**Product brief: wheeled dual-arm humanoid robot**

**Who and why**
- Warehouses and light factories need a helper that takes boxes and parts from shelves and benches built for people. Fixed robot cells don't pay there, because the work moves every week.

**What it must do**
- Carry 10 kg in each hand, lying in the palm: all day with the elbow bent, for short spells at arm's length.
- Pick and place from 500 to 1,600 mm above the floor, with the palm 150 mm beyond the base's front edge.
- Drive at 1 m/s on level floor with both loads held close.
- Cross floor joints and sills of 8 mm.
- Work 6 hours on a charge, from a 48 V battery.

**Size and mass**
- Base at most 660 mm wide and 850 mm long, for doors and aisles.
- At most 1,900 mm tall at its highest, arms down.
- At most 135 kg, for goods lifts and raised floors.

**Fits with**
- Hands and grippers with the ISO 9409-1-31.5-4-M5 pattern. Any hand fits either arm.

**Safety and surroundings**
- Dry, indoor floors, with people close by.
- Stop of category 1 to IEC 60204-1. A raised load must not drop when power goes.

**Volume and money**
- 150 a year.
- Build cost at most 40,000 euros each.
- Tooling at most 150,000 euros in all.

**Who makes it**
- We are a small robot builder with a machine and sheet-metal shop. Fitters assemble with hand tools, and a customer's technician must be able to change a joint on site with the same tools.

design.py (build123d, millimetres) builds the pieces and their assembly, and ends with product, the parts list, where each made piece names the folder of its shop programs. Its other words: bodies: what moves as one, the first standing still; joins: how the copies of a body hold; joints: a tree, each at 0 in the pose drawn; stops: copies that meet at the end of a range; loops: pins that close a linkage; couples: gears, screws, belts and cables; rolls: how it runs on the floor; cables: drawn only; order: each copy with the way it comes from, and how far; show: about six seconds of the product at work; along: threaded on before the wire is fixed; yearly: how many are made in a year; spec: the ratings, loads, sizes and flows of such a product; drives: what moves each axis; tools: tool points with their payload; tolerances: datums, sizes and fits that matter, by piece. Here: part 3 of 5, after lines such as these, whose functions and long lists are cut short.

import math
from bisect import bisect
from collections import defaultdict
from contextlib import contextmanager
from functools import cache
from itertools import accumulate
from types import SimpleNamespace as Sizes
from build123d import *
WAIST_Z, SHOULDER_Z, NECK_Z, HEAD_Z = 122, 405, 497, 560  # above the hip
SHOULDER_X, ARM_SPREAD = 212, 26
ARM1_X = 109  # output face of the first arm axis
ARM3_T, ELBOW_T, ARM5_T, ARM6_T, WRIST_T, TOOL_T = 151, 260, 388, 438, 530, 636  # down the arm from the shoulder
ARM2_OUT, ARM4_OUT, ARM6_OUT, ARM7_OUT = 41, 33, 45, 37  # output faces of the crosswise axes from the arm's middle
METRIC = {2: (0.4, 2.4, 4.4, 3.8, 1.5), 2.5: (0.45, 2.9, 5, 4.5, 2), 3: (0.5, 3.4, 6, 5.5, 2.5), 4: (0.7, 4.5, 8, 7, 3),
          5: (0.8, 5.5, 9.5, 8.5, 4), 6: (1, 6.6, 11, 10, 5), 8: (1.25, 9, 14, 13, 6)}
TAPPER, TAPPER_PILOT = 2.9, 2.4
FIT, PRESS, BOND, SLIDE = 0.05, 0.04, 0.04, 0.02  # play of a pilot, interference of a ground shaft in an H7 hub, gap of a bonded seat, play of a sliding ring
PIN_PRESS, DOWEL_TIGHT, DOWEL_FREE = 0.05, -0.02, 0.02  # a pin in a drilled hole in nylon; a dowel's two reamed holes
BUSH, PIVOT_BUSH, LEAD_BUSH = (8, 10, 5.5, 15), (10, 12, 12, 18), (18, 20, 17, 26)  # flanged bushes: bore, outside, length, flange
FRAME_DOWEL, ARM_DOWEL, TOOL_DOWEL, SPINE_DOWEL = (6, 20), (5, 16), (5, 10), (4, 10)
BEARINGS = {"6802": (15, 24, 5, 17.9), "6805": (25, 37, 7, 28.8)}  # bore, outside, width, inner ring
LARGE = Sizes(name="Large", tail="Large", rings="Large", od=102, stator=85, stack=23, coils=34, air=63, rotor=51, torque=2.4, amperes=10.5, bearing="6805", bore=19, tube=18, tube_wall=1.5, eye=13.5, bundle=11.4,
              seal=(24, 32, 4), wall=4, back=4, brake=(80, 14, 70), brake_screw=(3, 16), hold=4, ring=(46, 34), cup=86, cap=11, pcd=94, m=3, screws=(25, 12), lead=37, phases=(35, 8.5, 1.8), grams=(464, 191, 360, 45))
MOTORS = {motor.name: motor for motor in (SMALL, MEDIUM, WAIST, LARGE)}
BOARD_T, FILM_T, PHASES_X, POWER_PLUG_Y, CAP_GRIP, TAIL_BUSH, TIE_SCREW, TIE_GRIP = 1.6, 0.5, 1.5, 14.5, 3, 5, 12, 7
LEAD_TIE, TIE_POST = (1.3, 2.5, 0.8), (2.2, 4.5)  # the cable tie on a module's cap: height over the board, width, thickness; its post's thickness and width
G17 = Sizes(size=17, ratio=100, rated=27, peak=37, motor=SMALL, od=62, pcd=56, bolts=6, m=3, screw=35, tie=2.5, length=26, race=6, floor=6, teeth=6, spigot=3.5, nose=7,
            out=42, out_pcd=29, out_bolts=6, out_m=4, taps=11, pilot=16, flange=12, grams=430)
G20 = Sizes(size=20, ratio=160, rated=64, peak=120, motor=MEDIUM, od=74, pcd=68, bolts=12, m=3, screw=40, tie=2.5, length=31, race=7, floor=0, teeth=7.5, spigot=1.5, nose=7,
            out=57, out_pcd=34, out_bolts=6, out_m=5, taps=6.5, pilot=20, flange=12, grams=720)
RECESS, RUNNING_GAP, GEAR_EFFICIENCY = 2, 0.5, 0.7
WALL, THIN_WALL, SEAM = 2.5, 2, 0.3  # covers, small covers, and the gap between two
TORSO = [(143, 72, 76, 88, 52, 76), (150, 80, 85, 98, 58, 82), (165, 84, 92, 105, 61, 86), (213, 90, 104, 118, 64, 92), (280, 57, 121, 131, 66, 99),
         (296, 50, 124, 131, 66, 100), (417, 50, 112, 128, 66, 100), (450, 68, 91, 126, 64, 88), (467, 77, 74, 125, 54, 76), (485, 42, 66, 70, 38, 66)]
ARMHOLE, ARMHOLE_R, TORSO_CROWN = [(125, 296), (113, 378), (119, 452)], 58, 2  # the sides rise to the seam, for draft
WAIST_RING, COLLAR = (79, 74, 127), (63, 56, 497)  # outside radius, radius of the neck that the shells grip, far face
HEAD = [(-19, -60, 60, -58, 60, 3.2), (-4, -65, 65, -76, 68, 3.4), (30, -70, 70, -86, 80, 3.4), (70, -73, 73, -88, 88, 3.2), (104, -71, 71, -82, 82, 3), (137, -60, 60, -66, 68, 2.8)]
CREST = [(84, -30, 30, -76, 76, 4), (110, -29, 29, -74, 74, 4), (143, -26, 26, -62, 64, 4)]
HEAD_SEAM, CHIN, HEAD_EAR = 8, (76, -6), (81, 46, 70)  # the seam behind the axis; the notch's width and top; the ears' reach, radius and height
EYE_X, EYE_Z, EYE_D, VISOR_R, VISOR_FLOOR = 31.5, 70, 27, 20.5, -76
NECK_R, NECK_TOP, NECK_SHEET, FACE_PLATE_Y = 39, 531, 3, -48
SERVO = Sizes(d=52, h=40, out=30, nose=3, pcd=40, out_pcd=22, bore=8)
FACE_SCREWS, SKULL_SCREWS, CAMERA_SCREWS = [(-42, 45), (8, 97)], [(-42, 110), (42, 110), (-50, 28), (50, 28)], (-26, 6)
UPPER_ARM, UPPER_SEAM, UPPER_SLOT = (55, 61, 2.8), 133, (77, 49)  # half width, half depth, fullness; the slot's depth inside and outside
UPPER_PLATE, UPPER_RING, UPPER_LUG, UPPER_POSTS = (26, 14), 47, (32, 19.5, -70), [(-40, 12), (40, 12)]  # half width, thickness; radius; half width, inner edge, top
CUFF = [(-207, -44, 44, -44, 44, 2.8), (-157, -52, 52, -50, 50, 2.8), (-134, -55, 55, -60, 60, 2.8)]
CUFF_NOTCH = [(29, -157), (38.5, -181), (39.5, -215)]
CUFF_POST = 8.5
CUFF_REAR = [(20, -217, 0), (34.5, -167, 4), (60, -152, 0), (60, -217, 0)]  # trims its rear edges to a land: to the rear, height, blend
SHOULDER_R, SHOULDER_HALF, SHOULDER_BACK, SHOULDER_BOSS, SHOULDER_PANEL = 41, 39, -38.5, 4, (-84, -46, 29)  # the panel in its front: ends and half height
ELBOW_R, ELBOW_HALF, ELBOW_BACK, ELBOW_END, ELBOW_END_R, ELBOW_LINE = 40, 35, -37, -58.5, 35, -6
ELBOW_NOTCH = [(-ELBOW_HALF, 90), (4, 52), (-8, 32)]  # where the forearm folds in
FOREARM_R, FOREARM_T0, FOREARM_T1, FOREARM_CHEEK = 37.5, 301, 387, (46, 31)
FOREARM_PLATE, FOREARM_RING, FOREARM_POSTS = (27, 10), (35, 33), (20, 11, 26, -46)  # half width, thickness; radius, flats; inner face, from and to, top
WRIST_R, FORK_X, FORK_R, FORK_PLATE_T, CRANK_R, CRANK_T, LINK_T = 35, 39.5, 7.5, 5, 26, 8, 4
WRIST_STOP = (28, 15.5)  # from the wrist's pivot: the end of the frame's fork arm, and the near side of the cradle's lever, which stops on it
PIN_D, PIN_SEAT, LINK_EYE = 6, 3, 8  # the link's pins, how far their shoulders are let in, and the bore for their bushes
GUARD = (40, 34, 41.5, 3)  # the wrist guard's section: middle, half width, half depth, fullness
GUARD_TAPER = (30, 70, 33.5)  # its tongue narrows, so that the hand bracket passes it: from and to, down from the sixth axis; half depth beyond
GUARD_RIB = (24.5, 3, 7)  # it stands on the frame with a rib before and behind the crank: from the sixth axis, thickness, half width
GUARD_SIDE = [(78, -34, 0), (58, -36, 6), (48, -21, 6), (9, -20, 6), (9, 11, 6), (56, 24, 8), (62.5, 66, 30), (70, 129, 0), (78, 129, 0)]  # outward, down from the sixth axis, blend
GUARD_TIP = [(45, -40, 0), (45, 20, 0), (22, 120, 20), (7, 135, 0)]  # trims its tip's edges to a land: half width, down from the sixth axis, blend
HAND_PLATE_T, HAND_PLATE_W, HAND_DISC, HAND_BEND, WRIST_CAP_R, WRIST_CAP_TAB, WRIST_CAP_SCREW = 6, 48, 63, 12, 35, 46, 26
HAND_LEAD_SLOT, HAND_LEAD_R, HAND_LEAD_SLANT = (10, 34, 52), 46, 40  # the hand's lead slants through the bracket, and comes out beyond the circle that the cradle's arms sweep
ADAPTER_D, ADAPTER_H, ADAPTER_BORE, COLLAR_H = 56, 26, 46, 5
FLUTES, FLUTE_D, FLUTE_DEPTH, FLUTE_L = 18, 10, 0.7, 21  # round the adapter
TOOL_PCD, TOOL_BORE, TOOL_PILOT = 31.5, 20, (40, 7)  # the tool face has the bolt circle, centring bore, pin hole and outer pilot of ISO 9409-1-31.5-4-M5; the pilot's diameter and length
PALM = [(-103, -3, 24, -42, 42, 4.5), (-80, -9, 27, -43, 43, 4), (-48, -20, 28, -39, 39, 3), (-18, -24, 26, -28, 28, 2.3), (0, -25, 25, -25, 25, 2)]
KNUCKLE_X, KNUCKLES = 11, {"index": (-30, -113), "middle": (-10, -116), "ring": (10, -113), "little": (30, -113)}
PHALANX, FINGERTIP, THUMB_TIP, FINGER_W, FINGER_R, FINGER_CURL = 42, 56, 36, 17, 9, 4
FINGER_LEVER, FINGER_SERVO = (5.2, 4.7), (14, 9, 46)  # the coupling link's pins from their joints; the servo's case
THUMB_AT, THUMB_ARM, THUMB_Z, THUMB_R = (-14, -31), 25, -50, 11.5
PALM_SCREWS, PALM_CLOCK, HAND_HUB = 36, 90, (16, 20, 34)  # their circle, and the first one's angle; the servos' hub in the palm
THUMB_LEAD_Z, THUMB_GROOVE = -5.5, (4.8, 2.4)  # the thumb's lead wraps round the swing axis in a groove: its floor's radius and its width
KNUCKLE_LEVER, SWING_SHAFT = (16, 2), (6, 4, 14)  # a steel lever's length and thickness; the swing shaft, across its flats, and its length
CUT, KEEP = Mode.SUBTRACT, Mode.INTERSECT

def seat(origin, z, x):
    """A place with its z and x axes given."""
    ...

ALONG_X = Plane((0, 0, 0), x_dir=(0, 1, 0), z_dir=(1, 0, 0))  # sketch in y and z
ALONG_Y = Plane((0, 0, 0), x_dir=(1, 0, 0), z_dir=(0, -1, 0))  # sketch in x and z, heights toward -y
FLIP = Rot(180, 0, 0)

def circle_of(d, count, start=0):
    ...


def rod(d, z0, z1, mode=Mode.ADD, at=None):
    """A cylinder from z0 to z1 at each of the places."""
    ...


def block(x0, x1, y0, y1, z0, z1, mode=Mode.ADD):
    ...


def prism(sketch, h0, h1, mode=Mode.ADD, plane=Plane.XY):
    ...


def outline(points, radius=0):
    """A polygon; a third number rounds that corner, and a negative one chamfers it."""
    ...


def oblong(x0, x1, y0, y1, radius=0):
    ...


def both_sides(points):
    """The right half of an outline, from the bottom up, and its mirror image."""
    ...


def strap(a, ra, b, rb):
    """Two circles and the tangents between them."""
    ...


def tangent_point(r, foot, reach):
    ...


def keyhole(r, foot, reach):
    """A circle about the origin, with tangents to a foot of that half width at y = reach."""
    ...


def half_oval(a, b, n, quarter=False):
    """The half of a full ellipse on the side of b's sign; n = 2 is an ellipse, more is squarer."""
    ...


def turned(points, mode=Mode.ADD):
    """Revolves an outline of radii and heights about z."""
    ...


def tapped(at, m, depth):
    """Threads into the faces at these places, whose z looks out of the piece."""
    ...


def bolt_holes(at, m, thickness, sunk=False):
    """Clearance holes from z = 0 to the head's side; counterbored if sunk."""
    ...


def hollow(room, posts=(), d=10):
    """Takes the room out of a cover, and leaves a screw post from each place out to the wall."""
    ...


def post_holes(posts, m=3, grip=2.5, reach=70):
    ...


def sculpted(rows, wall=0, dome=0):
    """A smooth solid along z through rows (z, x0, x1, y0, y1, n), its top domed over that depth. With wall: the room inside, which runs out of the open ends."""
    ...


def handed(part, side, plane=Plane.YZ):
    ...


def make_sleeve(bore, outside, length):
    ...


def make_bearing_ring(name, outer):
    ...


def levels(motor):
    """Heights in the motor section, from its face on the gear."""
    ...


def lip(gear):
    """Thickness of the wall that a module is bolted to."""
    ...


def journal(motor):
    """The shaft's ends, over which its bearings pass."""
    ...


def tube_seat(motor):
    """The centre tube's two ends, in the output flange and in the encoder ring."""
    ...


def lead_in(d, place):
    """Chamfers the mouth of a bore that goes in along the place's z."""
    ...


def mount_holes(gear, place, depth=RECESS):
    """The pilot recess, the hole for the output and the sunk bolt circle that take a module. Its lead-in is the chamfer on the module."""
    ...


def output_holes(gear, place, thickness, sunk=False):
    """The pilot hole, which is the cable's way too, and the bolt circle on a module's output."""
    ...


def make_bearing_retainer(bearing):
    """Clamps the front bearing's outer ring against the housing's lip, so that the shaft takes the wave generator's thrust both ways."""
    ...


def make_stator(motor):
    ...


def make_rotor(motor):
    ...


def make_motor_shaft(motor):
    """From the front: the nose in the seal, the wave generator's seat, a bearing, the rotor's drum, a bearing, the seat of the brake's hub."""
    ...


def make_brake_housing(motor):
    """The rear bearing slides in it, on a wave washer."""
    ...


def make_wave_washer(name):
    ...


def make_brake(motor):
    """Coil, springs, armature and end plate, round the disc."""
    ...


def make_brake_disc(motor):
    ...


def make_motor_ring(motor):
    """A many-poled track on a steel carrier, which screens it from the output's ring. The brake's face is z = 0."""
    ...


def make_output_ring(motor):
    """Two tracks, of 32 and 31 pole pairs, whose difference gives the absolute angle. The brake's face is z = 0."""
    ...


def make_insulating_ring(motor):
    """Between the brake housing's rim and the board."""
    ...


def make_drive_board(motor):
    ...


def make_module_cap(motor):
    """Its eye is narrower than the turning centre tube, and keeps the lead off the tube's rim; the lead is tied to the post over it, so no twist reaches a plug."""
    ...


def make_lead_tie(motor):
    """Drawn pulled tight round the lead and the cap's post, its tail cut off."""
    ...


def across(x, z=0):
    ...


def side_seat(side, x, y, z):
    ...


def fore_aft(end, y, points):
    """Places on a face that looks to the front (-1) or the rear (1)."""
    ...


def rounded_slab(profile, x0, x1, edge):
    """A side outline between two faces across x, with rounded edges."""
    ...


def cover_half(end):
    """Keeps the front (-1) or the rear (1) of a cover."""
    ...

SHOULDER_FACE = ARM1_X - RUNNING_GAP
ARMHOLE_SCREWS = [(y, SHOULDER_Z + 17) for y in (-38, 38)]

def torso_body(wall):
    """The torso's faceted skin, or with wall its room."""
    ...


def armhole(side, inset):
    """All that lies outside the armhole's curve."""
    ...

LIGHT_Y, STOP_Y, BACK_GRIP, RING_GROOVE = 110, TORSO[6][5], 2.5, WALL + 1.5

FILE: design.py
def make_armhole_panel():
    axis, r = [across(0, SHOULDER_Z)], ARMHOLE_R
    with BuildPart() as panel:
        prism(armhole(1, WALL + 0.5), -90, 90, plane=ALONG_Y)
        rod(2 * r + 4, SHOULDER_FACE, 140, at=axis)
        prism(armhole(1, 0.5), -90, 90, CUT, ALONG_Y)
        rod(2 * r, SHOULDER_FACE + THIN_WALL, 140, CUT, axis)
        for turn in (0, 180):  # it fits either side
            add(Rot(0, 0, turn) * torso_body(WALL + SEAM), mode=KEEP)
        rod(G20.out + 3, 0, 140, CUT, axis)
        bolt_holes([side_seat(1, SHOULDER_FACE, y, z) for y, z in ARMHOLE_SCREWS], 3, THIN_WALL)
    return panel.part


def make_waist_ring():
    (r, neck, low), z = WAIST_RING, TORSO[0][0]
    with BuildPart() as ring:
        turned([(r - 2.5, low), (r, low, 1), (r, z - 0.2), (neck, z - 0.2), (neck, z + RING_GROOVE + 0.2), (neck + 1.5, z + RING_GROOVE + 0.2), (neck + 1.5, z + RING_GROOVE + 2.5), (neck - 1.5, z + RING_GROOVE + 2.5), (neck - 1.5, z - 2.2), (r - 2.5, z - 2.2)])
    return ring.part


def make_collar():
    (r, neck, top), z = COLLAR, TORSO[-1][0]
    with BuildPart() as collar:
        turned([(NECK_R + 1.5, top), (r - 3, top, 5), (r + 2, z + 0.2), (neck, z + 0.2), (neck, z - RING_GROOVE), (neck + 2, z - RING_GROOVE), (neck + 2, z - RING_GROOVE - 2.3), (neck - 2.5, z - RING_GROOVE - 2.3), (neck - 2.5, top - 2.5), (NECK_R + 1.5, top - 2.5)])
    return collar.part


# ================================================================ neck and head
SERVO_X = SERVO.h / 2
YOKE_H = HEAD_Z - NECK_Z
YOKE_SCREWS = [Pos(0, y, NECK_SHEET) for y in (-25, 25)]


def make_neck_servo_case():
    """Its rear face is z = 0."""
    with BuildPart() as case:
        turned([(SERVO.bore / 2 + 1.1, 0), (SERVO.d / 2, 0, -1), (SERVO.d / 2, SERVO.h, -1), (SERVO.out / 2 + 0.05, SERVO.h), (SERVO.out / 2 + 0.05, SERVO.h - 8), (SERVO.bore / 2 + 1.1, SERVO.h - 8)])
        tapped([FLIP * p for p in circle_of(SERVO.pcd, 4, 45)], 3, 8)
    return case.part


def make_neck_servo_output():
    with BuildPart() as output:
        rod(SERVO.out, SERVO.h - 7.9, SERVO.h + SERVO.nose)
        rod(SERVO.bore + 2, 1, SERVO.h)
        rod(SERVO.bore, 0, SERVO.h + SERVO.nose, CUT)
        tapped([Pos(0, 0, SERVO.h + SERVO.nose) * p for p in circle_of(SERVO.out_pcd, 4, 45)], 3, 8)
    return output.part


def make_neck_yoke():
    """About the yaw servo's output."""
    t, x = NECK_SHEET, -SERVO_X
    with BuildPart() as yoke:
        prism(outline([(18, 0), (18, t), (x, t, t), (x, YOKE_H + 22), (x - t, YOKE_H + 22), (x - t, 0, 2 * t)]), -22, 22, plane=ALONG_Y)
        prism(oblong(-8, 8, -31, 31, 4), 0, t)
        rod(14, 0, t, CUT)  # well clear of the leads in the servo's bore
        bolt_holes(circle_of(SERVO.out_pcd, 4, 45), 3, t)
        tapped(YOKE_SCREWS, 3, t)
        rod(14, x - t, x, CUT, [across(0, YOKE_H)])
        bolt_holes([across(x - t, YOKE_H) * p for p in circle_of(SERVO.pcd, 4, 45)], 3, t)
    return yoke.part


def make_neck_cover():
    top = NECK_TOP - NECK_Z
    with BuildPart() as cover:
        turned([(NECK_R - THIN_WALL, -2), (NECK_R, -2), (NECK_R, top - 12), (NECK_R + 3, top - 5), (NECK_R + 3, top), (NECK_R + 1, top), (NECK_R + 1, top - 5), (NECK_R - THIN_WALL, top - 12)])
        for s in (-1, 1):
            block(-5, 5, s * 20.5, s * (NECK_R - 1), NECK_SHEET, NECK_SHEET + 3)
        bolt_holes(YOKE_SCREWS, 3, 3)
    return cover.part


HEAD_PLATE_X = SERVO_X + SERVO.nose


def make_head_frame():
    """Carries the camera and the face on the pitch servo."""
    t, x, y, z0, z1 = NECK_SHEET, HEAD_PLATE_X, FACE_PLATE_Y, 38, 104
    with BuildPart() as frame:
        prism(outline([(x, y + 14), (x, y + t, t), (-50, y + t), (-50, y), (x + t, y, 2 * t), (x + t, y + 14)]), z0, z1)
        prism(outline([(y + 14, z0), (-18, z0 - 8, 10), (-18, -18, 16), (18, -18, 16), (18, 40, 30), (y + 30, z1), (y + 14, z1)]), x, x + t, plane=ALONG_X)
        rod(SERVO.bore + 2, x, x + t, CUT, [across(0)])
        bolt_holes([across(x) * p for p in circle_of(SERVO.out_pcd, 4, 45)] + fore_aft(1, y, FACE_SCREWS + [(c, EYE_Z) for c in CAMERA_SCREWS]), 3, t)
        rod(12, 0, t, CUT, fore_aft(1, y, [(-10, EYE_Z)]))
    return frame.part


def make_stereo_camera():
    with BuildPart() as camera:
        prism(oblong(-48, 48, EYE_Z - 15, EYE_Z + 15, 6), -FACE_PLATE_Y, 18 - FACE_PLATE_Y, plane=ALONG_Y)
        eyes = fore_aft(-1, 0, [(-EYE_X, EYE_Z), (EYE_X, EYE_Z)])
        rod(EYE_D, 18 - FACE_PLATE_Y, 87, at=eyes)
        rod(EYE_D - 6, 85, 87, CUT, eyes)
        rod(10, 84, 85, CUT, eyes)
        tapped(fore_aft(1, FACE_PLATE_Y, [(c, EYE_Z) for c in CAMERA_SCREWS]), 3, 8)
    return camera.part


@cache
def head_body(wall):
    return sculpted(HEAD, wall, dome=24)


@cache
def head_skin():
    reach, r, z = HEAD_EAR
    with BuildPart() as head:
        add(head_body(0))
        add(sculpted(CREST, dome=18))
        for s in (-1, 1):
            ear = Pos(0, 4, z) * Rot(0, s * 90, 0)
            revolve(ear * (Plane.XZ * outline([(0, 50), (r + 8, 50), (r, reach - 9, 8), (r - 22, reach, 40), (0, reach)])), Axis(ear.position, Plane(ear).z_dir))
    return head.part


def visor_outline(grow=0):
    r = VISOR_R + grow
    with BuildSketch() as sketch:
        with BuildLine():
            ThreePointArc((EYE_X, EYE_Z - r), (EYE_X + r, EYE_Z), (EYE_X, EYE_Z + r))
            ThreePointArc((EYE_X, EYE_Z + r), (0, EYE_Z + r + 1.5), (-EYE_X, EYE_Z + r))
            ThreePointArc((-EYE_X, EYE_Z + r), (-EYE_X - r, EYE_Z), (-EYE_X, EYE_Z - r))
            Spline((-EYE_X, EYE_Z - r), (0, EYE_Z - r + 6), (EYE_X, EYE_Z - r), tangents=[(1, 0), (1, 0)])
        make_face()
    return sketch.sketch

def make_face_shell():
    posts, bosses = fore_aft(-1, -FACE_PLATE_Y, FACE_SCREWS), fore_aft(-1, -HEAD_SEAM, SKULL_SCREWS)
    with BuildPart() as room:
        add(head_body(THIN_WALL))
        prism(visor_outline(2), -VISOR_FLOOR - THIN_WALL, 100, CUT, ALONG_Y)
        rod(8, 0, 60, CUT, posts)
        for boss in bosses:
            x, z = boss.position.X, boss.position.Z
            prism(strap((x, z), 4, (math.copysign(90, x), z), 3), -HEAD_SEAM - 1, 10, CUT, ALONG_Y)
    with BuildPart() as shell:
        add(head_skin())
        add(room.part, mode=CUT)
        block(-100, 100, -100, HEAD_SEAM, -50, 200, KEEP)
        prism(outline(both_sides([(CHIN[0] / 2 + 3, -30, 0), (CHIN[0] / 2, CHIN[1], 6)])), 20, 100, CUT, ALONG_Y)
        prism(visor_outline(0.2), -VISOR_FLOOR, 100, CUT, ALONG_Y)
        rod(EYE_D + 1, 60, 100, CUT, fore_aft(-1, 0, [(-EYE_X, EYE_Z), (EYE_X, EYE_Z)]))
        rod(TAPPER_PILOT, 0, 11, CUT, posts + bosses)
    return shell.part


def make_visor():
    with BuildPart() as visor:
        prism(visor_outline(), -VISOR_FLOOR, 100, plane=ALONG_Y)
        add(head_body(0), mode=KEEP)
        rod(EYE_D + 0.6, 60, 100, CUT, fore_aft(-1, 0, [(-EYE_X, EYE_Z), (EYE_X, EYE_Z)]))
    return visor.part


def make_skull_shell():
    """The back of the head."""
    posts = fore_aft(1, HEAD_SEAM, SKULL_SCREWS)
    with BuildPart() as shell:
        add(head_skin())
        hollow(head_body(THIN_WALL), posts, 9.5)
        block(-100, 100, HEAD_SEAM, 100, -50, 200, KEEP)
        post_holes(posts, reach=100)
    return shell.part


# ================================================================ arm: z up the arm, x outward, the front toward -y
BASE_T = 8  # the foot of a bracket on a module's output


def slotted_barrel(parent, child, reach, r, half, out, back, channel, boss=0):
    """A barrel round a crosswise module, whose axis is z, on the output of the module before it, which lies at x = -reach.
    The slot in its far end lets the driver in to the foot's screws."""
    floor, foot = out - child.nose - RECESS, boss - reach
    prism(keyhole(r, half, foot), back, out - RUNNING_GAP, plane=Plane.XY.rotated((0, 0, -90)))
    if boss:
        rod(parent.out, -reach, foot, at=[across(0)])
    prism(outline([(foot + BASE_T, -channel, 6.5), (0, -channel, 0), (0, channel, 0), (foot + BASE_T, channel, 6.5)]), back, floor, CUT)
    rod(child.od + 1, back, floor, CUT)
    block(0, r + 1, -parent.out_pcd / 2 - 4, parent.out_pcd / 2 + 4, back, floor, CUT)
    mount_holes(child, Pos(0, 0, out - child.nose))
    output_holes(parent, barrel_foot(reach), BASE_T + boss)


def barrel_foot(reach):
    return seat((-reach, 0, 0), (1, 0, 0), (0, 1, 0))


SHOULDER_REACH = SHOULDER_X - ARM1_X
SHOULDER_LID_SCREWS = [Pos(-80, y, SHOULDER_BACK) * FLIP for y in (-34.5, 34.5)]


def make_shoulder_bracket():
    with BuildPart() as bracket:
        slotted_barrel(G20, G20, SHOULDER_REACH, SHOULDER_R, SHOULDER_HALF, ARM2_OUT, SHOULDER_BACK, 30, SHOULDER_BOSS)
        x0, x1, y = SHOULDER_PANEL
        prism(oblong(x0, x1, -y, y, 9), ARM2_OUT - RUNNING_GAP - 1.5, ARM2_OUT, CUT)
        tapped(SHOULDER_LID_SCREWS, 3, 10)
    return bracket.part


def make_shoulder_lid():
    """Closes the shoulder bracket behind its module."""
    with BuildPart() as lid:
        prism(oblong(-87, -26, -SHOULDER_HALF, SHOULDER_HALF, 2), 0, 1.5)
        rod(2 * SHOULDER_R, 0, 1.5, CUT)
        bolt_holes([Pos(p.position.X, p.position.Y) for p in SHOULDER_LID_SCREWS], 3, 1.5)
    return lid.part


ARM2_OUTPUT = seat((0, -ARM2_OUT, 0), (0, -1, 0), (1, 0, 0))
ARM3_MOUNT = seat((0, 0, G20.nose - ARM3_T), (0, 0, -1), (0, 1, 0))
UPPER_RING_Z = G20.nose + RECESS - ARM3_T
UPPER_BOLTS, UPPER_DOWELS = [[(x, z) for x in (-20, 20) for z in heights] for heights in ((-76, -121), (-98,))]
PLUG_H, LEAD_D, WRIST_LEAD_D, LEAD_SLOT = 4, 4.5, 3.5, (9, 7)  # a cable's height over a board; the leads from board to board, above and below the elbow; their way through a plate


def plug_level(gear):
    """From a module's output face to the cable on its board."""
    return gear.nose + gear.length - levels(gear.motor).cap + PLUG_H


def upper_posts(end):
    return [Pos(x, end * y, UPPER_RING_Z) for x, y in UPPER_POSTS]


def make_upper_arm_bracket():
    """The ring for the third axis, with a channel round the module that the plate is bolted to."""
    low, (x, y, top) = RUNNING_GAP - ARM3_T, UPPER_LUG
    with BuildPart() as bracket:
        block(-x, x, -ARM2_OUT, -y, low, 1 - UPPER_SEAM)
        rod(2 * UPPER_RING, low, top, KEEP)  # the cuff turns round it here
        block(-x, x, -ARM2_OUT, -y, 1 - UPPER_SEAM, top)
        rod(2 * UPPER_RING, low, UPPER_RING_Z)
        block(-50, 50, -50, -ARM2_OUT, low, UPPER_RING_Z, CUT)
        rod(G20.od + 1, UPPER_RING_Z, top, CUT)
        mount_holes(G20, ARM3_MOUNT)
        bolt_holes([p * FLIP for p in upper_posts(-1) + upper_posts(1)], 3, UPPER_RING_Z - low, sunk=True)
        tapped(fore_aft(-1, ARM2_OUT, UPPER_BOLTS), 5, 14)
        rod(ARM_DOWEL[0] + DOWEL_TIGHT, -14, 0, CUT, fore_aft(-1, ARM2_OUT, UPPER_DOWELS))
    return bracket.part


def arm_plate(size, end, bolts, pins, lead, way_in):
    """On a size 20 output, bolted and pinned to the next bracket. The lead lies in a groove, and goes in to the next board through a slot that leaves room for its bend."""
    half, t = size
    prism(keyhole(half, half, end), 0, t)
    prism(strap((0, 0), LEAD_D / 2 + 1, (0, way_in), LEAD_D / 2 + 1), t - lead - 0.5, t, CUT)
    prism(strap((0, way_in), LEAD_SLOT[0] / 2, (0, way_in + LEAD_SLOT[1]), LEAD_SLOT[0] / 2), 0, t, CUT)
    output_holes(G20, Pos(), t, sunk=True)
    bolt_holes([Pos(p) for p in bolts], 5, t, sunk=True)
    rod(ARM_DOWEL[0] + DOWEL_FREE, 0, t, CUT, [Pos(p) for p in pins])


def make_upper_arm_plate():
    """On the second axis's output."""
    with BuildPart() as plate:
        arm_plate(UPPER_PLATE, 3 - UPPER_SEAM, UPPER_BOLTS, UPPER_DOWELS, LEAD_D, plug_level(G20) - ARM3_T)
    return plate.part


def upper_arm_half(wall):
    a, b, n = UPPER_ARM
    with BuildPart() as half:
        prism(half_oval(a - wall, wall - b, n), -UPPER_SEAM - wall, 0)
        revolve(half_oval(a - wall, wall - b, n, quarter=True), Axis.Y, -180)
    return half.part


def make_upper_arm_cover(end):
    """The front (-1) or rear (1) half on the left arm; on the right arm they change places."""
    with BuildPart() as room:
        add(upper_arm_half(WALL))
        for x, y in UPPER_POSTS:
            prism(strap((x, -y), 4, (1.6 * x, -y), 2), -UPPER_SEAM + 1, -UPPER_SEAM + 16, CUT)
    with BuildPart() as cover:
        add(upper_arm_half(0))
        add(room.part, mode=CUT)
        rod(7.6, 0, 10, at=upper_posts(-1))
        rod(TAPPER_PILOT, 0, 12, CUT, upper_posts(-1))
        inner, outer = UPPER_SLOT
        prism(outline([(-70, -inner - 6), (0, -inner + 8), (70, -outer + 6), (70, 70), (-70, 70)]), -1, ARM2_OUT + RUNNING_GAP, CUT, ALONG_Y)
        cover_half(-1)
    return handed(cover.part, -end, Plane.XZ)


ELBOW_REACH, ELBOW_CHEEK_X = ELBOW_T - ARM3_T, ARM4_OUT - G20.nose - RECESS
ARM3_OUTPUT = seat((0, 0, ELBOW_REACH), (0, 0, -1), (0, 1, 0))
ELBOW_SEAM, ELBOW_WALL_Z, ELBOW_FOOT_Z = 46, 22, ELBOW_REACH - BASE_T / 2
ELBOW_SCREWS = {"fairing": [(y, ELBOW_FOOT_Z) for y in (-24, 24)], "cover": [(29, ELBOW_SEAM - 5)]}
elbow_seats = lambda piece, side=1: [side_seat(-side, -ELBOW_BACK, y, z) for y, z in ELBOW_SCREWS[piece]]
CUFF_SEATS = lambda s: [side_seat(s, ARM4_OUT - RUNNING_GAP, -30.5, ELBOW_FOOT_Z), seat((0, ELBOW_HALF, ELBOW_FOOT_Z), (0, 1, 0), (1, 0, 0))]


def elbow_outline(wall=0):
    half, (top, deep, out) = ELBOW_HALF - wall, ELBOW_NOTCH
    with BuildSketch() as sketch:
        add(outline([(half, 0), (half, ELBOW_REACH + wall), (-half, ELBOW_REACH + wall), (-half, top[1] + 0.4 * wall, 6), (deep[0] + 1.4 * wall, deep[1], 8.5 + wall), (out[0] + 1.2 * wall, out[1]), (0, 0)]))
        Circle(ELBOW_R - wall)
        for corner in ((out[0] + wall, ELBOW_R), (half, ELBOW_WALL_Z)):
            fillet(sketch.vertices().sort_by_distance((*corner, 0))[0], 8.5 + wall)
    return sketch.sketch


def make_elbow_bracket(side):
    """A foot, a cheek for the module, and a back wall that is thick where the cheek is notched."""
    face, half, under, thin, thick = ARM4_OUT - RUNNING_GAP, ELBOW_HALF, ELBOW_REACH - BASE_T, ELBOW_HALF - 3.5, ELBOW_HALF - 11
    with BuildPart() as bracket:
        prism(elbow_outline(), ELBOW_CHEEK_X, face, plane=ALONG_X)
        prism(outline([(half, ELBOW_WALL_Z), (half, ELBOW_REACH), (-half, ELBOW_REACH), (-half, under), (thin, under, 6.5), (thin, under - 14, 8.5), (thick, under - 22, 3), (thick, 30.5, 3), (thin, ELBOW_WALL_Z)]),
              ELBOW_BACK, ELBOW_CHEEK_X, plane=ALONG_X)
        mount_holes(G20, across(ARM4_OUT - G20.nose))
        rod(G20.pilot + FIT, 0, 3, CUT, [ARM3_OUTPUT])
        lead_in(G20.pilot + FIT, ARM3_OUTPUT)
        rod(BUSH[1], 0, BASE_T, CUT, [ARM3_OUTPUT])
        bolt_holes([ARM3_OUTPUT * p for p in circle_of(G20.out_pcd, G20.out_bolts)], G20.out_m, BASE_T)
        tapped(elbow_seats("fairing") + elbow_seats("cover") + CUFF_SEATS(1), 3, 9)
    return handed(bracket.part, side)


def make_elbow_cover(side, piece):
    """The fairing under the cuff, or the cover round the module."""
    end = lambda wall: strap((0, 0), ELBOW_END_R - wall, (3, 16), 26.5 - wall)
    with BuildPart() as cover:
        prism(elbow_outline(), ELBOW_BACK - THIN_WALL, ELBOW_CHEEK_X - SEAM, plane=ALONG_X)
        add(rounded_slab(end(0), ELBOW_END, ELBOW_BACK, 0.9))
        prism(elbow_outline() - elbow_outline(0.6), ELBOW_LINE - 0.5, ELBOW_LINE + 0.5, CUT, ALONG_X)  # the line round the barrel
        prism(elbow_outline(THIN_WALL), ELBOW_BACK, ELBOW_CHEEK_X, CUT, ALONG_X)
        prism(end(THIN_WALL), ELBOW_END + THIN_WALL, ELBOW_BACK, CUT, ALONG_X)
        block(ELBOW_BACK, ELBOW_CHEEK_X, -50, 50, ELBOW_REACH - BASE_T - SEAM, ELBOW_REACH, CUT)
        block(ELBOW_BACK, ELBOW_CHEEK_X, 20, 50, ELBOW_WALL_Z - SEAM, ELBOW_REACH, CUT)
        block(-60, 60, -60, 60, *((ELBOW_SEAM + SEAM, ELBOW_REACH) if piece == "fairing" else (-ELBOW_R - 1, ELBOW_SEAM)), KEEP)
        bolt_holes(elbow_seats(piece), 3, THIN_WALL)
    return handed(cover.part, side)


def make_elbow_cuff(side):
    """About the elbow."""
    rows, posts = [(z + ELBOW_T, *rest) for z, *rest in CUFF], CUFF_SEATS(1)
    half, top = ELBOW_HALF + SEAM, ELBOW_REACH - BASE_T - 1
    with BuildPart() as cuff:
        add(sculpted(rows))
        hollow(sculpted(rows, WALL), posts, CUFF_POST)
        prism(outline(both_sides([(x, z + ELBOW_T, r) for (x, z), r in zip(CUFF_NOTCH[::-1], (0, 30, 8))])), -70, 70, CUT, ALONG_Y)
        prism(outline([(0, 43), (-60, 106), (-60, 43)]), -70, 70, CUT, ALONG_X)  # for the forearm, folded right up
        prism(outline([(y, z + ELBOW_T, r) for y, z, r in CUFF_REAR]), -70, 70, CUT, ALONG_X)
        prism(outline([(half, 0), (half, top), (-half, top), (-half, ELBOW_NOTCH[0][1] - 1)]), ELBOW_BACK - THIN_WALL - SEAM, ARM4_OUT, CUT, ALONG_X)  # it slides on over the fairing
        block(ELBOW_CHEEK_X - RUNNING_GAP, ARM4_OUT - RUNNING_GAP, -ELBOW_R - SEAM, ELBOW_R + SEAM, 0, ELBOW_REACH + 10, CUT)  # and over the cheek
        rod(CUFF_POST, 0, WALL, at=posts[1:])  # the rear post's foot stays whole in the notch
        post_holes(posts)
    return handed(cuff.part, side)


ARM4_OUTPUT = seat((ARM4_OUT, 0, 0), (1, 0, 0), (0, 1, 0))
ARM5_MOUNT = seat((0, 0, ELBOW_T - ARM5_T + G17.nose), (0, 0, -1), (-1, 0, 0))
FOREARM_BOLTS, FOREARM_DOWELS = [[(y, z) for y in (-21, 21) for z in heights] for heights in ((-54, -110), (-72,))]
FOREARM_LOW = ELBOW_T - ARM5_T + RUNNING_GAP


def forearm_seats(end):
    return fore_aft(end, FOREARM_RING[1], [(0, FOREARM_LOW + 4.2)]) + fore_aft(end, FOREARM_POSTS[2], [(ARM4_OUT - 4, -88)])


def make_forearm_bracket():
    """The ring for the fifth axis, with two posts that stiffen the plate up to the elbow; about the elbow."""
    (x, y0, y1, high), (r, flat), top = FOREARM_POSTS, FOREARM_RING, FOREARM_LOW + lip(G17) + RECESS
    with BuildPart() as bracket:
        rod(2 * r, FOREARM_LOW, top)
        block(-r, ARM4_OUT, -flat, flat, FOREARM_LOW, top, KEEP)
        block(x, ARM4_OUT, -y1, y1, FOREARM_LOW, high)
        fillet([e for e in bracket.edges().filter_by(Axis.Z) if x + 1 < e.center().X < x + 6 and e.center().Z < top], 8.5)
        block(0, ARM4_OUT, -y0, y0, top, high, CUT)
        rod(G17.od + 1, top, 0, CUT)
        mount_holes(G17, ARM5_MOUNT)
        tapped(forearm_seats(-1) + forearm_seats(1), 2.5, 7)
        tapped([side_seat(1, ARM4_OUT, y, z) for y, z in FOREARM_BOLTS], 5, ARM4_OUT - x)
        rod(ARM_DOWEL[0] + DOWEL_TIGHT, x - ARM4_OUT, 0, CUT, [side_seat(1, ARM4_OUT, y, z) for y, z in FOREARM_DOWELS])
    return bracket.part


def make_forearm_plate():
    """On the elbow's output."""
    with BuildPart() as plate:
        arm_plate(FOREARM_PLATE, FOREARM_LOW, FOREARM_BOLTS, FOREARM_DOWELS, WRIST_LEAD_D, ELBOW_T - ARM5_T + plug_level(G17))
    return plate.part


def forearm_body(wall):
    (x, half), low, top = FOREARM_CHEEK, ELBOW_T - FOREARM_T1 - wall, ELBOW_T - FOREARM_T0 - wall
    with BuildPart() as forearm:
        add(rounded_slab(keyhole(half - wall, half - wall, low), ARM4_OUT + RUNNING_GAP - 2 * wall, x - wall, 6 - wall))
        block(18, ARM4_OUT + 1, wall - half, half - wall, low, top)
        rod(2 * (FOREARM_R - wall), low, top)
    return forearm.part


def make_forearm_cover(end):
    """The front (-1) or rear (1) half on the left arm; on the right arm they change places."""
    with BuildPart() as cover:
        add(forearm_body(0))
        hollow(forearm_body(THIN_WALL), forearm_seats(end), 8)
        cover_half(end)
        post_holes(forearm_seats(end), 2.5, 2)
    return cover.part


# The wrist frame lies about the sixth axis: z outward along it, x down the arm.
WRIST_REACH, WRIST_SPAN = ARM6_T - ARM5_T, WRIST_T - ARM6_T
FORK_SCREWS = [Pos(x, y, -FORK_X) * FLIP for x in (-44, -25) for y in (-30, 30)]
FORK_PINS = [Pos(-34.5, y, -FORK_X) * FLIP for y in (-30, 30)]  # they hold the plate's bush in line with the frame's, and take the pivot's moment
GUARD_SEATS = [seat((-10, e * WRIST_R, 40), (0, e, 0), (1, 0, 0)) for e in (-1, 1)]


def fork_arm(end=FORK_R):
    y, x = tangent_point(WRIST_R, FORK_R, 42)
    return outline([(x, -y), (42, -FORK_R, 20), (WRIST_SPAN + end, -FORK_R, FORK_R - 0.5), (WRIST_SPAN + end, FORK_R, FORK_R - 0.5), (42, FORK_R, 20), (x, y)])


def make_wrist_frame():
    with BuildPart() as frame:
        prism(fork_arm(WRIST_STOP[0]), FORK_X, ARM6_OUT - RUNNING_GAP)
        slotted_barrel(G17, G17, WRIST_REACH, WRIST_R, WRIST_R, ARM6_OUT, -FORK_X, 25)
        rod(BUSH[1], FORK_X, ARM6_OUT, CUT, [Pos(WRIST_SPAN, 0)])
        tapped(FORK_SCREWS, 3, 10)
        rod(SPINE_DOWEL[0] + DOWEL_TIGHT, -9, 0, CUT, FORK_PINS)
        tapped(GUARD_SEATS, 2.5, 6.5)
    return frame.part


def make_wrist_fork_plate():
    with BuildPart() as plate:
        prism(fork_arm(), 0, FORK_PLATE_T)
        prism(keyhole(WRIST_R, WRIST_R, -WRIST_REACH), 0, FORK_PLATE_T, plane=Plane.XY.rotated((0, 0, -90)))
        rod(SPINE_DOWEL[0] + DOWEL_FREE, 0, FORK_PLATE_T, CUT, [Pos(p.position.X, p.position.Y) for p in FORK_PINS])
        rod(BUSH[1], 0, FORK_PLATE_T, CUT, [Pos(WRIST_SPAN, 0)])
        bolt_holes([Pos(p.position.X, p.position.Y) for p in FORK_SCREWS], 3, FORK_PLATE_T)
    return plate.part


def pin_seat(place, depth):
    """The bore that takes a link pin's shoulder, over its thread."""
    tapped([place], 5, depth)
    rod(PIN_D, -PIN_SEAT, 0, CUT, [place])


def make_wrist_crank():
    with BuildPart() as crank:
        prism(strap((0, 0), G17.out / 2, (CRANK_R, 0), 7), 0, CRANK_T)
        output_holes(G17, Rot(0, 0, 30), CRANK_T, sunk=True)
        pin_seat(Pos(CRANK_R, 0, CRANK_T), CRANK_T)
    return crank.part


def make_wrist_link():
    with BuildPart() as link:
        prism(strap((0, 0), 7, (WRIST_SPAN, 0), 7), 0, LINK_T)
        rod(LINK_EYE, 0, LINK_T, CUT, [Pos(0, 0), Pos(WRIST_SPAN, 0)])
    return link.part


CRADLE_X, LINK_X = FORK_X - 1.1, ARM6_OUT + CRANK_T


def make_wrist_cradle():
    """About the wrist's middle: z along the seventh axis, x outward."""
    floor, top = ARM7_OUT - G17.nose - RECESS, ARM7_OUT - RUNNING_GAP
    with BuildPart() as cradle:
        for turn in (-90, 90):
            prism(keyhole(WRIST_R, 10, CRADLE_X), floor, top, plane=Plane.XY.rotated((0, 0, turn)))
        block(-CRADLE_X, CRADLE_X, -10, 10, -9, top)
        prism(outline([(CRADLE_X, -10), (CRADLE_X + 4, -6.5, 8.5), (LINK_X, -5.5), (LINK_X, 5.5), (CRADLE_X + 4, 6.5, 8.5), (CRADLE_X, 10)]), WRIST_STOP[1], top)  # the lever for the link
        low = FORK_R * math.sqrt(2) + 0.02
        prism(outline([(0, low), (-12, low + 12), (-12, 0), (12, 0), (12, low + 12)]), CRADLE_X, LINK_X, CUT, ALONG_X)  # its bevels lie flat on the fork's arm at 45 degrees each way
        rod(G17.od + 1, -9, floor, CUT)
        mount_holes(G17, Pos(0, 0, ARM7_OUT - G17.nose) * Rot(0, 0, 90))
        tapped([side_seat(s, CRADLE_X, 0, 0) for s in (-1, 1)], 6, 8)
        pin_seat(side_seat(1, LINK_X, 0, CRANK_R), 13)
    return cradle.part


def make_wrist_guard():
    """In the wrist frame's axes. Its two screws lie in one line, and its ribs keep it from swinging about them."""
    (middle, a, b, n), (t0, t1, slim), (rib, rib_t, rib_half) = GUARD, GUARD_TAPER, GUARD_RIB
    plane = Plane((0, 0, middle), x_dir=(0, 1, 0), z_dir=(1, 0, 0))

    def body(wall):
        with BuildPart() as part:
            loft([plane.offset(t) * half_oval(half - wall, a - wall, n) for t, half in ((wall - 35, b), (t0, b), (t1, slim), (132 + wall, slim))], ruled=True)
            block(wall - 35, t0, wall - b, b - wall, -wall, middle)
        return part.part

    with BuildPart() as guard:
        add(body(0))
        hollow(body(THIN_WALL), GUARD_SEATS, 8)
        prism(outline([(t, u, r) for u, t, r in GUARD_SIDE]), -50, 50, KEEP, ALONG_Y)
        prism(outline([(t, y, r) for y, t, r in both_sides(GUARD_TIP)]), 0, middle + a + 1, KEEP)
        block(-40, 0, -WRIST_R - SEAM + 0.3, WRIST_R + SEAM - 0.3, 0, ARM6_OUT, CUT)
        for s in (-1, 1):
            block(s * rib, s * (rib + rib_t), -rib_half, rib_half, ARM6_OUT - RUNNING_GAP, middle + a - THIN_WALL / 2)
        post_holes(GUARD_SEATS, 2.5, 3)
    return guard.part


ARM7_OUTPUT = seat((0, -ARM7_OUT, 0), (0, -1, 0), (1, 0, 0))
TOOL_DROP = TOOL_T - WRIST_T
TOOL_FACE = seat((0, 0, -TOOL_DROP), (0, 0, -1), (1, 0, 0))
TOOL_PIN, HAND_LEAD = TOOL_FACE * Pos(TOOL_PCD / 2, 0), ARM7_OUTPUT * Pos(0, -HAND_LEAD_R) * Rot(-HAND_LEAD_SLANT, 0, 0)
WRIST_CAP_SEATS = fore_aft(-1, ARM7_OUT + HAND_PLATE_T, [(-WRIST_CAP_SCREW, 0), (WRIST_CAP_SCREW, 0)])


def hand_lead_slot(gap=0):
    w, r0, r1 = HAND_LEAD_SLOT
    return oblong(gap - w / 2, w / 2 - gap, gap - r1, -r0 - gap, 3 - gap)


def make_hand_bracket():
    """About the wrist's middle."""
    t, w, y, (pilot, h) = HAND_PLATE_T, HAND_PLATE_W / 2, -ARM7_OUT, TOOL_PILOT
    low = h - TOOL_DROP  # the plate's underside, from which the tool's pilot stands down
    with BuildPart() as bracket:
        prism(outline([(y, 0), (y - t, 0), (y - t, low, HAND_BEND + t), (0, low), (0, low + t), (y, low + t, HAND_BEND)]), -w, w, plane=ALONG_X)
        rod(HAND_DISC, 0, t, at=[ARM7_OUTPUT])
        fillet([e for e in bracket.edges().filter_by(Axis.Y) if abs(abs(e.center().X) - w) < 0.01 and e.center().Z > -30], 8)  # for the cutter
        rod(2 * w, -t - h, -h, at=[TOOL_FACE])
        rod(pilot, -h - 1, 0, at=[TOOL_FACE])
        rod(G17.pilot + DOWEL_FREE, 0, t, CUT, [ARM7_OUTPUT])
        bolt_holes([ARM7_OUTPUT * p for p in circle_of(G17.out_pcd, G17.out_bolts)], G17.out_m, t)
        prism(hand_lead_slot(), 0, t, CUT, Plane(ARM7_OUTPUT))
        rod(TOOL_BORE, -t - h, 0, CUT, [TOOL_FACE])
        rod(TOOL_DOWEL[0] + DOWEL_FREE, -t - h, 0, CUT, [TOOL_PIN])
        tapped([TOOL_FACE * p for p in circle_of(TOOL_PCD, 4, 45)], 5, t + h)
        tapped(WRIST_CAP_SEATS, 2.5, t)
    return bracket.part


def make_wrist_cap():
    face = ARM7_OUT + HAND_PLATE_T

    def body(wall, back):
        with BuildSketch() as sketch:
            Circle(WRIST_CAP_R - wall)
            add(oblong(wall - HAND_PLATE_W / 2 - 1, HAND_PLATE_W / 2 + 1 - wall, wall - WRIST_CAP_TAB, 0))
        with BuildPart() as part:
            prism(sketch.sketch, back, face + 8 - wall, plane=ALONG_Y)
            chamfer(part.edges().group_by(Axis.Y)[0], 2 - wall / 2)
        return part.part

    with BuildPart() as cap:
        add(body(0, face))
        prism(outline([(-4, WRIST_CAP_R - 1), (4, WRIST_CAP_R - 1), (0, WRIST_CAP_R + 3.5, 1.2)]), face, face + 3, plane=ALONG_Y)  # the pointer for setting the joint's zero
        hollow(body(THIN_WALL, face - 1), WRIST_CAP_SEATS, 8)
        post_holes(WRIST_CAP_SEATS, 2.5, 4)
        prism(hand_lead_slot(SEAM), SEAM, HAND_PLATE_T, plane=Plane(ARM7_OUTPUT))  # fills the bracket's slot, and lines the lead's way through it
        block(-HAND_LEAD_SLOT[0] / 2, HAND_LEAD_SLOT[0] / 2, -face - 6, -face, 1 - WRIST_CAP_TAB, 5 - WRIST_CAP_TAB)
        rod(WRIST_LEAD_D + 2, -4, 12, CUT, [HAND_LEAD])
    return cap.part


# The adapter looks the other way from the hand and shares its y axis, so the palm's screws have the same angles in both; the radial screws lie between them.
PALM_SEATS = circle_of(PALM_SCREWS, 3, PALM_CLOCK)
ADAPTER_SCREWS = [p * Pos(0, 0, ADAPTER_H - 6) * Rot(0, 90, 0) for p in circle_of(ADAPTER_BORE, 3, PALM_CLOCK + 60)]
ADAPTER_FLUTES = circle_of(ADAPTER_D + FLUTE_D - 2 * FLUTE_DEPTH, FLUTES)


def make_hand_adapter():
    """On the tool face, z toward the hand."""
    r, bore, spigot = ADAPTER_D / 2, (ADAPTER_BORE + FIT) / 2, (TOOL_BORE - FIT) / 2
    with BuildPart() as adapter:
        turned([(7, -4, -0.5), (spigot, -4, -0.5), (spigot, 0), (r, 0, -2), (r, ADAPTER_H, -1), (bore, ADAPTER_H, -0.5), (bore, 5), (7, 5, -0.5)])
        bolt_holes(circle_of(TOOL_PCD, 4, 45), 5, 5)
        rod(TOOL_DOWEL[0] + DOWEL_TIGHT, 0, 5, CUT, [Pos(-TOOL_PCD / 2, 0)])
        rod(METRIC[3][1], -1, 6, CUT, ADAPTER_SCREWS)
        rod(FLUTE_D, 0, FLUTE_L, CUT, ADAPTER_FLUTES)
    return adapter.part


def make_hand_flange():
    """In the adapter's axes."""
    r, top = ADAPTER_BORE / 2, ADAPTER_H + COLLAR_H
    with BuildPart() as flange:
        turned([(8, ADAPTER_H - 11), (r, ADAPTER_H - 11, -0.5), (r, ADAPTER_H), (26.5, ADAPTER_H, -0.3), (26.5, top, -0.8), (8, top)])
        tapped(ADAPTER_SCREWS, 3, 9)
        bolt_holes(PALM_SEATS, 3, top)
    return flange.part


# ================================================================ hand: a finger hangs from its knuckle, and bends toward -x
PINS = seat((0, 0, 0), (0, 1, 0), (1, 0, 0))
KNUCKLE_PIN, TIP_PIN = (-FINGER_LEVER[0], FINGER_LEVER[1]), FINGER_LEVER  # the link's pins, from the knuckle and from the middle joint
TONGUE = FINGER_SERVO[1] / 2
SERVO_LOCK = seat((FINGER_SERVO[0] / 2, 0, 22), (1, 0, 0), (0, 1, 0))


def pin_at(x, z):
    return Pos(x, 0, z) * PINS


def make_finger_servo_case():
    w, _, length = FINGER_SERVO
    with BuildPart() as case:
        block(-w / 2, w / 2, -TONGUE, TONGUE, 0, length)
        rod(2 * FINGER_R, -TONGUE, TONGUE, at=[PINS])
        prism(outline([(-12, 8), (-1, 8), (1.5, 3), (1.5, -12), (-12, -12)]), -1, 1, CUT, ALONG_Y)  # for the link
        rod(4.6, -TONGUE, TONGUE, CUT, [PINS])
        rod(2, -TONGUE, TONGUE, CUT, [pin_at(*KNUCKLE_PIN)])
        tapped([SERVO_LOCK], 2, 6)
    return case.part


def servo_socket(place):
    w, t, length = FINGER_SERVO
    prism(oblong(-w / 2 - 0.15, w / 2 + 0.15, -t / 2 - 0.15, t / 2 + 0.15), 0, length + 0.5, CUT, Plane(place))


def finger_bar(profile):
    with BuildPart() as bar:
        prism(profile, -FINGER_W / 2, FINGER_W / 2, plane=ALONG_Y)
        fillet([e for e in bar.edges() if abs(e.tangent_at(0.5).Y) < 0.01], 2.5)
    return bar.part


LEVER_Y = TONGUE + 0.4


def lever_outline(grow=0):
    return strap((0, 0), 3.8 + grow, (0, -KNUCKLE_LEVER[0]), 2.2 + grow)


def make_knuckle_lever():
    """Two are pressed on a knuckle's knurled pin, and carry its torque deep into the nylon."""
    with BuildPart() as lever:
        prism(lever_outline(), 0, KNUCKLE_LEVER[1])
        rod(2.95, 0, KNUCKLE_LEVER[1], CUT)
    return lever.part


def knuckle_fork():
    """Clears the servo's nose, and the link's pin on it; a lever slides into each cheek."""
    rod(2 * FINGER_R + 0.8, -TONGUE - 0.3, TONGUE + 0.3, CUT, [PINS])
    block(-20, 20, -TONGUE - 0.3, TONGUE + 0.3, -FINGER_R + 1, 20, CUT)
    for s in (-1, 1):
        prism(lever_outline(0.1) + oblong(-3.9, 3.9, 0, 10), s * (LEVER_Y - 0.1), s * (LEVER_Y + KNUCKLE_LEVER[1] + 0.1), CUT, ALONG_Y)
    rod(3 - PIN_PRESS, -FINGER_W, FINGER_W, CUT, [PINS])


def make_finger_phalanx():
    with BuildPart() as phalanx:
        add(finger_bar(outline([(-5.5, 5.5, 5.4), (-5.5, -3, 6), (-9.6, -11, 10), (-9.2, 11 - PHALANX, 10), (-5.5, 3 - PHALANX, 6), (-5.5, -PHALANX - 5.5, 5.4),
                                (5.5, -PHALANX - 5.5, 5.4), (5.5, 3 - PHALANX, 6), (8.5, 12 - PHALANX, 10), (9, -12, 10), (5.5, -3, 6), (5.5, 5.5, 5.4)])))
        knuckle_fork()
        rod(2 * FINGER_R + 0.8, -TONGUE - 0.3, TONGUE + 0.3, CUT, [pin_at(0, -PHALANX)])
        block(-20, 20, -TONGUE - 0.3, TONGUE + 0.3, -PHALANX - 20, FINGER_R - 1 - PHALANX, CUT)
        rod(2 - PIN_PRESS, -FINGER_W, FINGER_W, CUT, [pin_at(0, -PHALANX)])
        block(-7.6, 6.8, -1.2, 1.2, -PHALANX, 0, CUT)  # the link runs inside
    return phalanx.part


def make_fingertip():
    """About the middle joint."""
    with BuildPart() as tip:
        add(finger_bar(outline([(-7, -9.5, 3), (-9, -30, 40), (-19, -FINGERTIP + 1, 5), (-8, -FINGERTIP - 2, 6), (6, -30, 40), (8.5, -9.5, 3)])))
        prism(strap((0, 0), FINGER_R, (0, -12), 6), -TONGUE, TONGUE, plane=ALONG_Y)
        prism(outline([(12, -8.5), (1, -8.5), (-3, 0), (-12, 0), (-12, 12), (12, 12)]), -1, 1, CUT, ALONG_Y)
        rod(2.1, -TONGUE, TONGUE, CUT, [PINS])
        rod(2 - PIN_PRESS, -TONGUE, TONGUE, CUT, [pin_at(*TIP_PIN)])
    return tip.part


LINK_LENGTH = math.dist(KNUCKLE_PIN, (TIP_PIN[0], TIP_PIN[1] - PHALANX))


def make_finger_link():
    """Crosses from the palm's side of the knuckle to the back of the middle joint, so that both bend together."""
    with BuildPart() as link:
        prism(strap((0, 0), 1.25, (LINK_LENGTH, 0), 1.25), 0, 1.5)
        rod(4.4, 0, 1.5, at=[Pos(0, 0), Pos(LINK_LENGTH, 0)])
        rod(2.05, 0, 1.5, CUT, [Pos(0, 0), Pos(LINK_LENGTH, 0)])
    return link.part


def make_thumb_tip():
    with BuildPart() as tip:
        add(finger_bar(outline([(-5.5, 5.5, 5.4), (-5.5, -3, 6), (-10, -12, 10), (-8, -THUMB_TIP, 7), (8, -THUMB_TIP, 7), (10, -12, 10), (5.5, -3, 6), (5.5, 5.5, 5.4)])))
        knuckle_fork()
    return tip.part


# The thumb's root lies about its swing axis, and its knuckle faces the palm.
THUMB_KNUCKLE = Pos(-THUMB_ARM, 0, THUMB_Z) * Rot(0, 0, 180)
SWING_TOP, SWING_SERVO = -17, (13, 30)
SWING_LOCK = seat((0, -SWING_SERVO[0] / 2, SWING_TOP - 15), (0, -1, 0), (1, 0, 0))


def make_swing_servo_case():
    d, length = SWING_SERVO
    with BuildPart() as case:
        rod(d, SWING_TOP - length, SWING_TOP)
        rod(SWING_SHAFT[0] + 0.1, SWING_TOP - 10, SWING_TOP, CUT)
        tapped([SWING_LOCK], 2, 5)
    return case.part


SWING_END = SWING_TOP + SWING_SHAFT[2]


def swing_flats(grow=0):
    d, flats, _ = SWING_SHAFT
    with BuildSketch() as sketch:
        Circle((d + grow) / 2)
        Rectangle(2 * d, flats + grow, mode=KEEP)
    return sketch.sketch


def make_swing_servo_shaft():
    with BuildPart() as shaft:
        rod(SWING_SHAFT[0], SWING_TOP - 9.9, SWING_TOP + 0.3)
        prism(swing_flats(), SWING_TOP, SWING_END)
        tapped([Pos(0, 0, SWING_END)], 2, 7)
    return shaft.part


def make_thumb_root():
    low = THUMB_Z + FINGER_R + 1.5
    with BuildPart() as root:
        prism(oblong(-THUMB_ARM - THUMB_R, THUMB_R - THUMB_ARM, -10, 10, 7), low, 2)
        fillet(root.edges().group_by(Axis.Z)[-1], 4)
        prism(strap((0, 0), 6, (-THUMB_ARM + 4, 0), 8), SWING_TOP + 0.5, SWING_END + 2)
        servo_socket(THUMB_KNUCKLE)
        prism(swing_flats(0.1), SWING_TOP, SWING_END, CUT)
        rod(METRIC[2][1], SWING_END, SWING_END + 2, CUT)
        post_holes([THUMB_KNUCKLE * SERVO_LOCK], 2, 2.2, 8)
        floor, width = THUMB_GROOVE  # for its lead, on either hand
        prism(oblong(5 - THUMB_ARM, 7, -11, 11) - strap((0, 0), floor, (10 - THUMB_ARM, 0), 2.4), THUMB_LEAD_Z - width / 2, THUMB_LEAD_Z + width / 2, CUT)
    return root.part


def make_hand_hub():
    w, d, length = HAND_HUB
    with BuildPart() as hub:
        prism(oblong(-w / 2, w / 2, -d / 2, d / 2, 1), -length, 0)
        rod(10, 0, 8)  # the socket for the wrist's lead
    return hub.part


def knuckle(name):
    y, z = KNUCKLES[name]
    return Pos(KNUCKLE_X, y, z) * Rot(0, FINGER_CURL, 0)

def make_palm(side):
    thumb, floor = Pos(*THUMB_AT), PALM[0][0] + 30
    with BuildPart() as room:
        add(sculpted(PALM, THIN_WALL))
        block(-50, 50, -60, 60, floor - 50, floor, CUT)
        for screw in PALM_SEATS:
            prism(strap((0, 0), 4, (14, 0), 4), -13, 2, CUT, Plane(screw))
    with BuildPart() as palm:
        add(sculpted(PALM))
        add(room.part, mode=CUT)
        rod(SWING_SERVO[0] + 7, SWING_TOP - SWING_SERVO[1] - 8, SWING_TOP, at=[thumb])
        rod(SWING_SERVO[0] + 0.3, SWING_TOP - SWING_SERVO[1], 1, CUT, [thumb])
        rod(4, -14, 0, CUT, [thumb * Pos(0, 0, SWING_TOP - SWING_SERVO[1] + 3) * Rot(90, 0, 0)])  # its lead
        rod(5, -4, 9, CUT, [thumb * seat((2, 6, THUMB_LEAD_Z), (1, 1, 0), (0, 0, 1))])  # the thumb's lead, beside the swing axis
        post_holes([thumb * SWING_LOCK], 2, 2, 10)
        for name in KNUCKLES:
            servo_socket(knuckle(name))
        post_holes([knuckle(name) * SERVO_LOCK for name in KNUCKLES], 2, 2.2, 14)
        rod(TAPPER_PILOT, -11, 0, CUT, PALM_SEATS)
    return handed(palm.part, side)


# ================================================================ the list of pieces
PIECES, SHAPES = {}, {}
YELLOW, BLACK, GREY, ANODISED = "#f2c811 paint", "#17171a paint", "#55585e paint", "black anodised"
AL, AL_HARD, AL_SHEET = "aluminium 6061-T6", "aluminium 7075-T6", "aluminium 5052-H32"
STEEL, STEEL_S355, STEEL_C45, STEEL_ALLOY = "mild steel S235", "structural steel S355", "steel C45", "alloy steel 42CrMo4"


def made(name, material, finish, make, *sizes, **more):
    PIECES[name] = {"folder": name.lower().replace(" ", "_"), "material": material, "finish": finish, **more}
    SHAPES[name] = (make, sizes)


def bought(name, sold_as, make, *sizes, **more):
    PIECES[name] = {"bought": sold_as, **more}
    SHAPES[name] = (make, sizes)
    return name


def spot(place, *point):
    return [round(v, 3) for v in (place * Pos(*(point or (0, 0, 0)))).position]


def way(place, *direction):
    return [round(v, 6) for v in (place * Pos(*(direction or (0, 0, 1)))).position - place.position]


def threads(places, m, depth, male=False, pitch=None):
    return [{"male": male, "d": m, "pitch": pitch or METRIC[m][0], "from": spot(p), "to": spot(p, 0, 0, -depth)} for p in places]


for n, motor in MOTORS.items():
    stator_g, rotor_g, brake_g, disc_g = motor.grams
    frameless = f"frameless torque motor {motor.stator} x {motor.stack}, bore {motor.rotor}, {motor.torque} N m, {motor.amperes} A, 48 V"
    holding = f"spring-applied brake {motor.hold} N m, 24 V, hollow, {motor.brake[0]} x {motor.brake[1]}"
    bought(f"{n} stator", frameless, make_stator, motor, material="silicon steel and copper", finish="copper", grams=stator_g)
    bought(f"{n} rotor", frameless, make_rotor, motor, material="steel ring with neodymium magnets", finish="nickel", grams=rotor_g)
    bought(f"{n} brake", holding, make_brake, motor, material="steel", finish="zinc steel", grams=brake_g)
    bought(f"{n} brake disc", holding, make_brake_disc, motor, material="steel", finish="grey steel", grams=disc_g)
    made(f"{n} motor shaft", STEEL_ALLOY, "bright steel", make_motor_shaft, motor)
    if n == motor.tail:
        made(f"{n} brake housing", AL, ANODISED, make_brake_housing, motor)
        made(f"{n} insulating ring", "PET", "white plastic", make_insulating_ring, motor)
        made(f"{n} drive board", "FR4", "green", make_drive_board, motor)
        made(f"{n} module cap", "PA12", "black plastic", make_module_cap, motor)
    if n == motor.rings:
        bought(f"{n} motor encoder ring", f"magnetic encoder ring {motor.ring[0]}, bore {journal(motor)}, 10 pole pairs, on a steel carrier", make_motor_ring, motor, material="steel", finish="grey steel")
        bought(f"{n} output encoder ring", f"magnetic nonius encoder ring {motor.ring[1]}, bore {tube_seat(motor):g}, 32 and 31 pole pairs", make_output_ring, motor, material="steel", finish="grey steel")
        bought(f"{n} tail bush", f"plain bush {motor.tube} x {motor.tube + 2} x {TAIL_BUSH}, dry-running plastic", make_sleeve, motor.tube, motor.tube + 2, TAIL_BUSH, material="acetal (POM)", finish="grey plastic")
        bought(f"{n} lead tie", f"cable tie {LEAD_TIE[1]} x {100 if motor is LARGE else 80}, nylon", make_lead_tie, motor, material="nylon", finish="black plastic")
for name, (_, race, _, _) in BEARINGS.items():
    bought(f"Bearing {name} inner ring", f"BEARING {name}", make_bearing_ring, name, False)
    bought(f"Bearing {name} outer ring", f"BEARING {name}", make_bearing_ring, name, True)
    bought(f"Wave washer {race}", f"wave spring washer for a {race} mm bearing bore, free height 1.5", make_wave_washer, name, material="spring steel", finish="blackened steel", grams=0.5, flexible=True)
    made(f"Bearing retainer {race}", "stainless steel 304", "stainless steel", make_bearing_retainer, name)
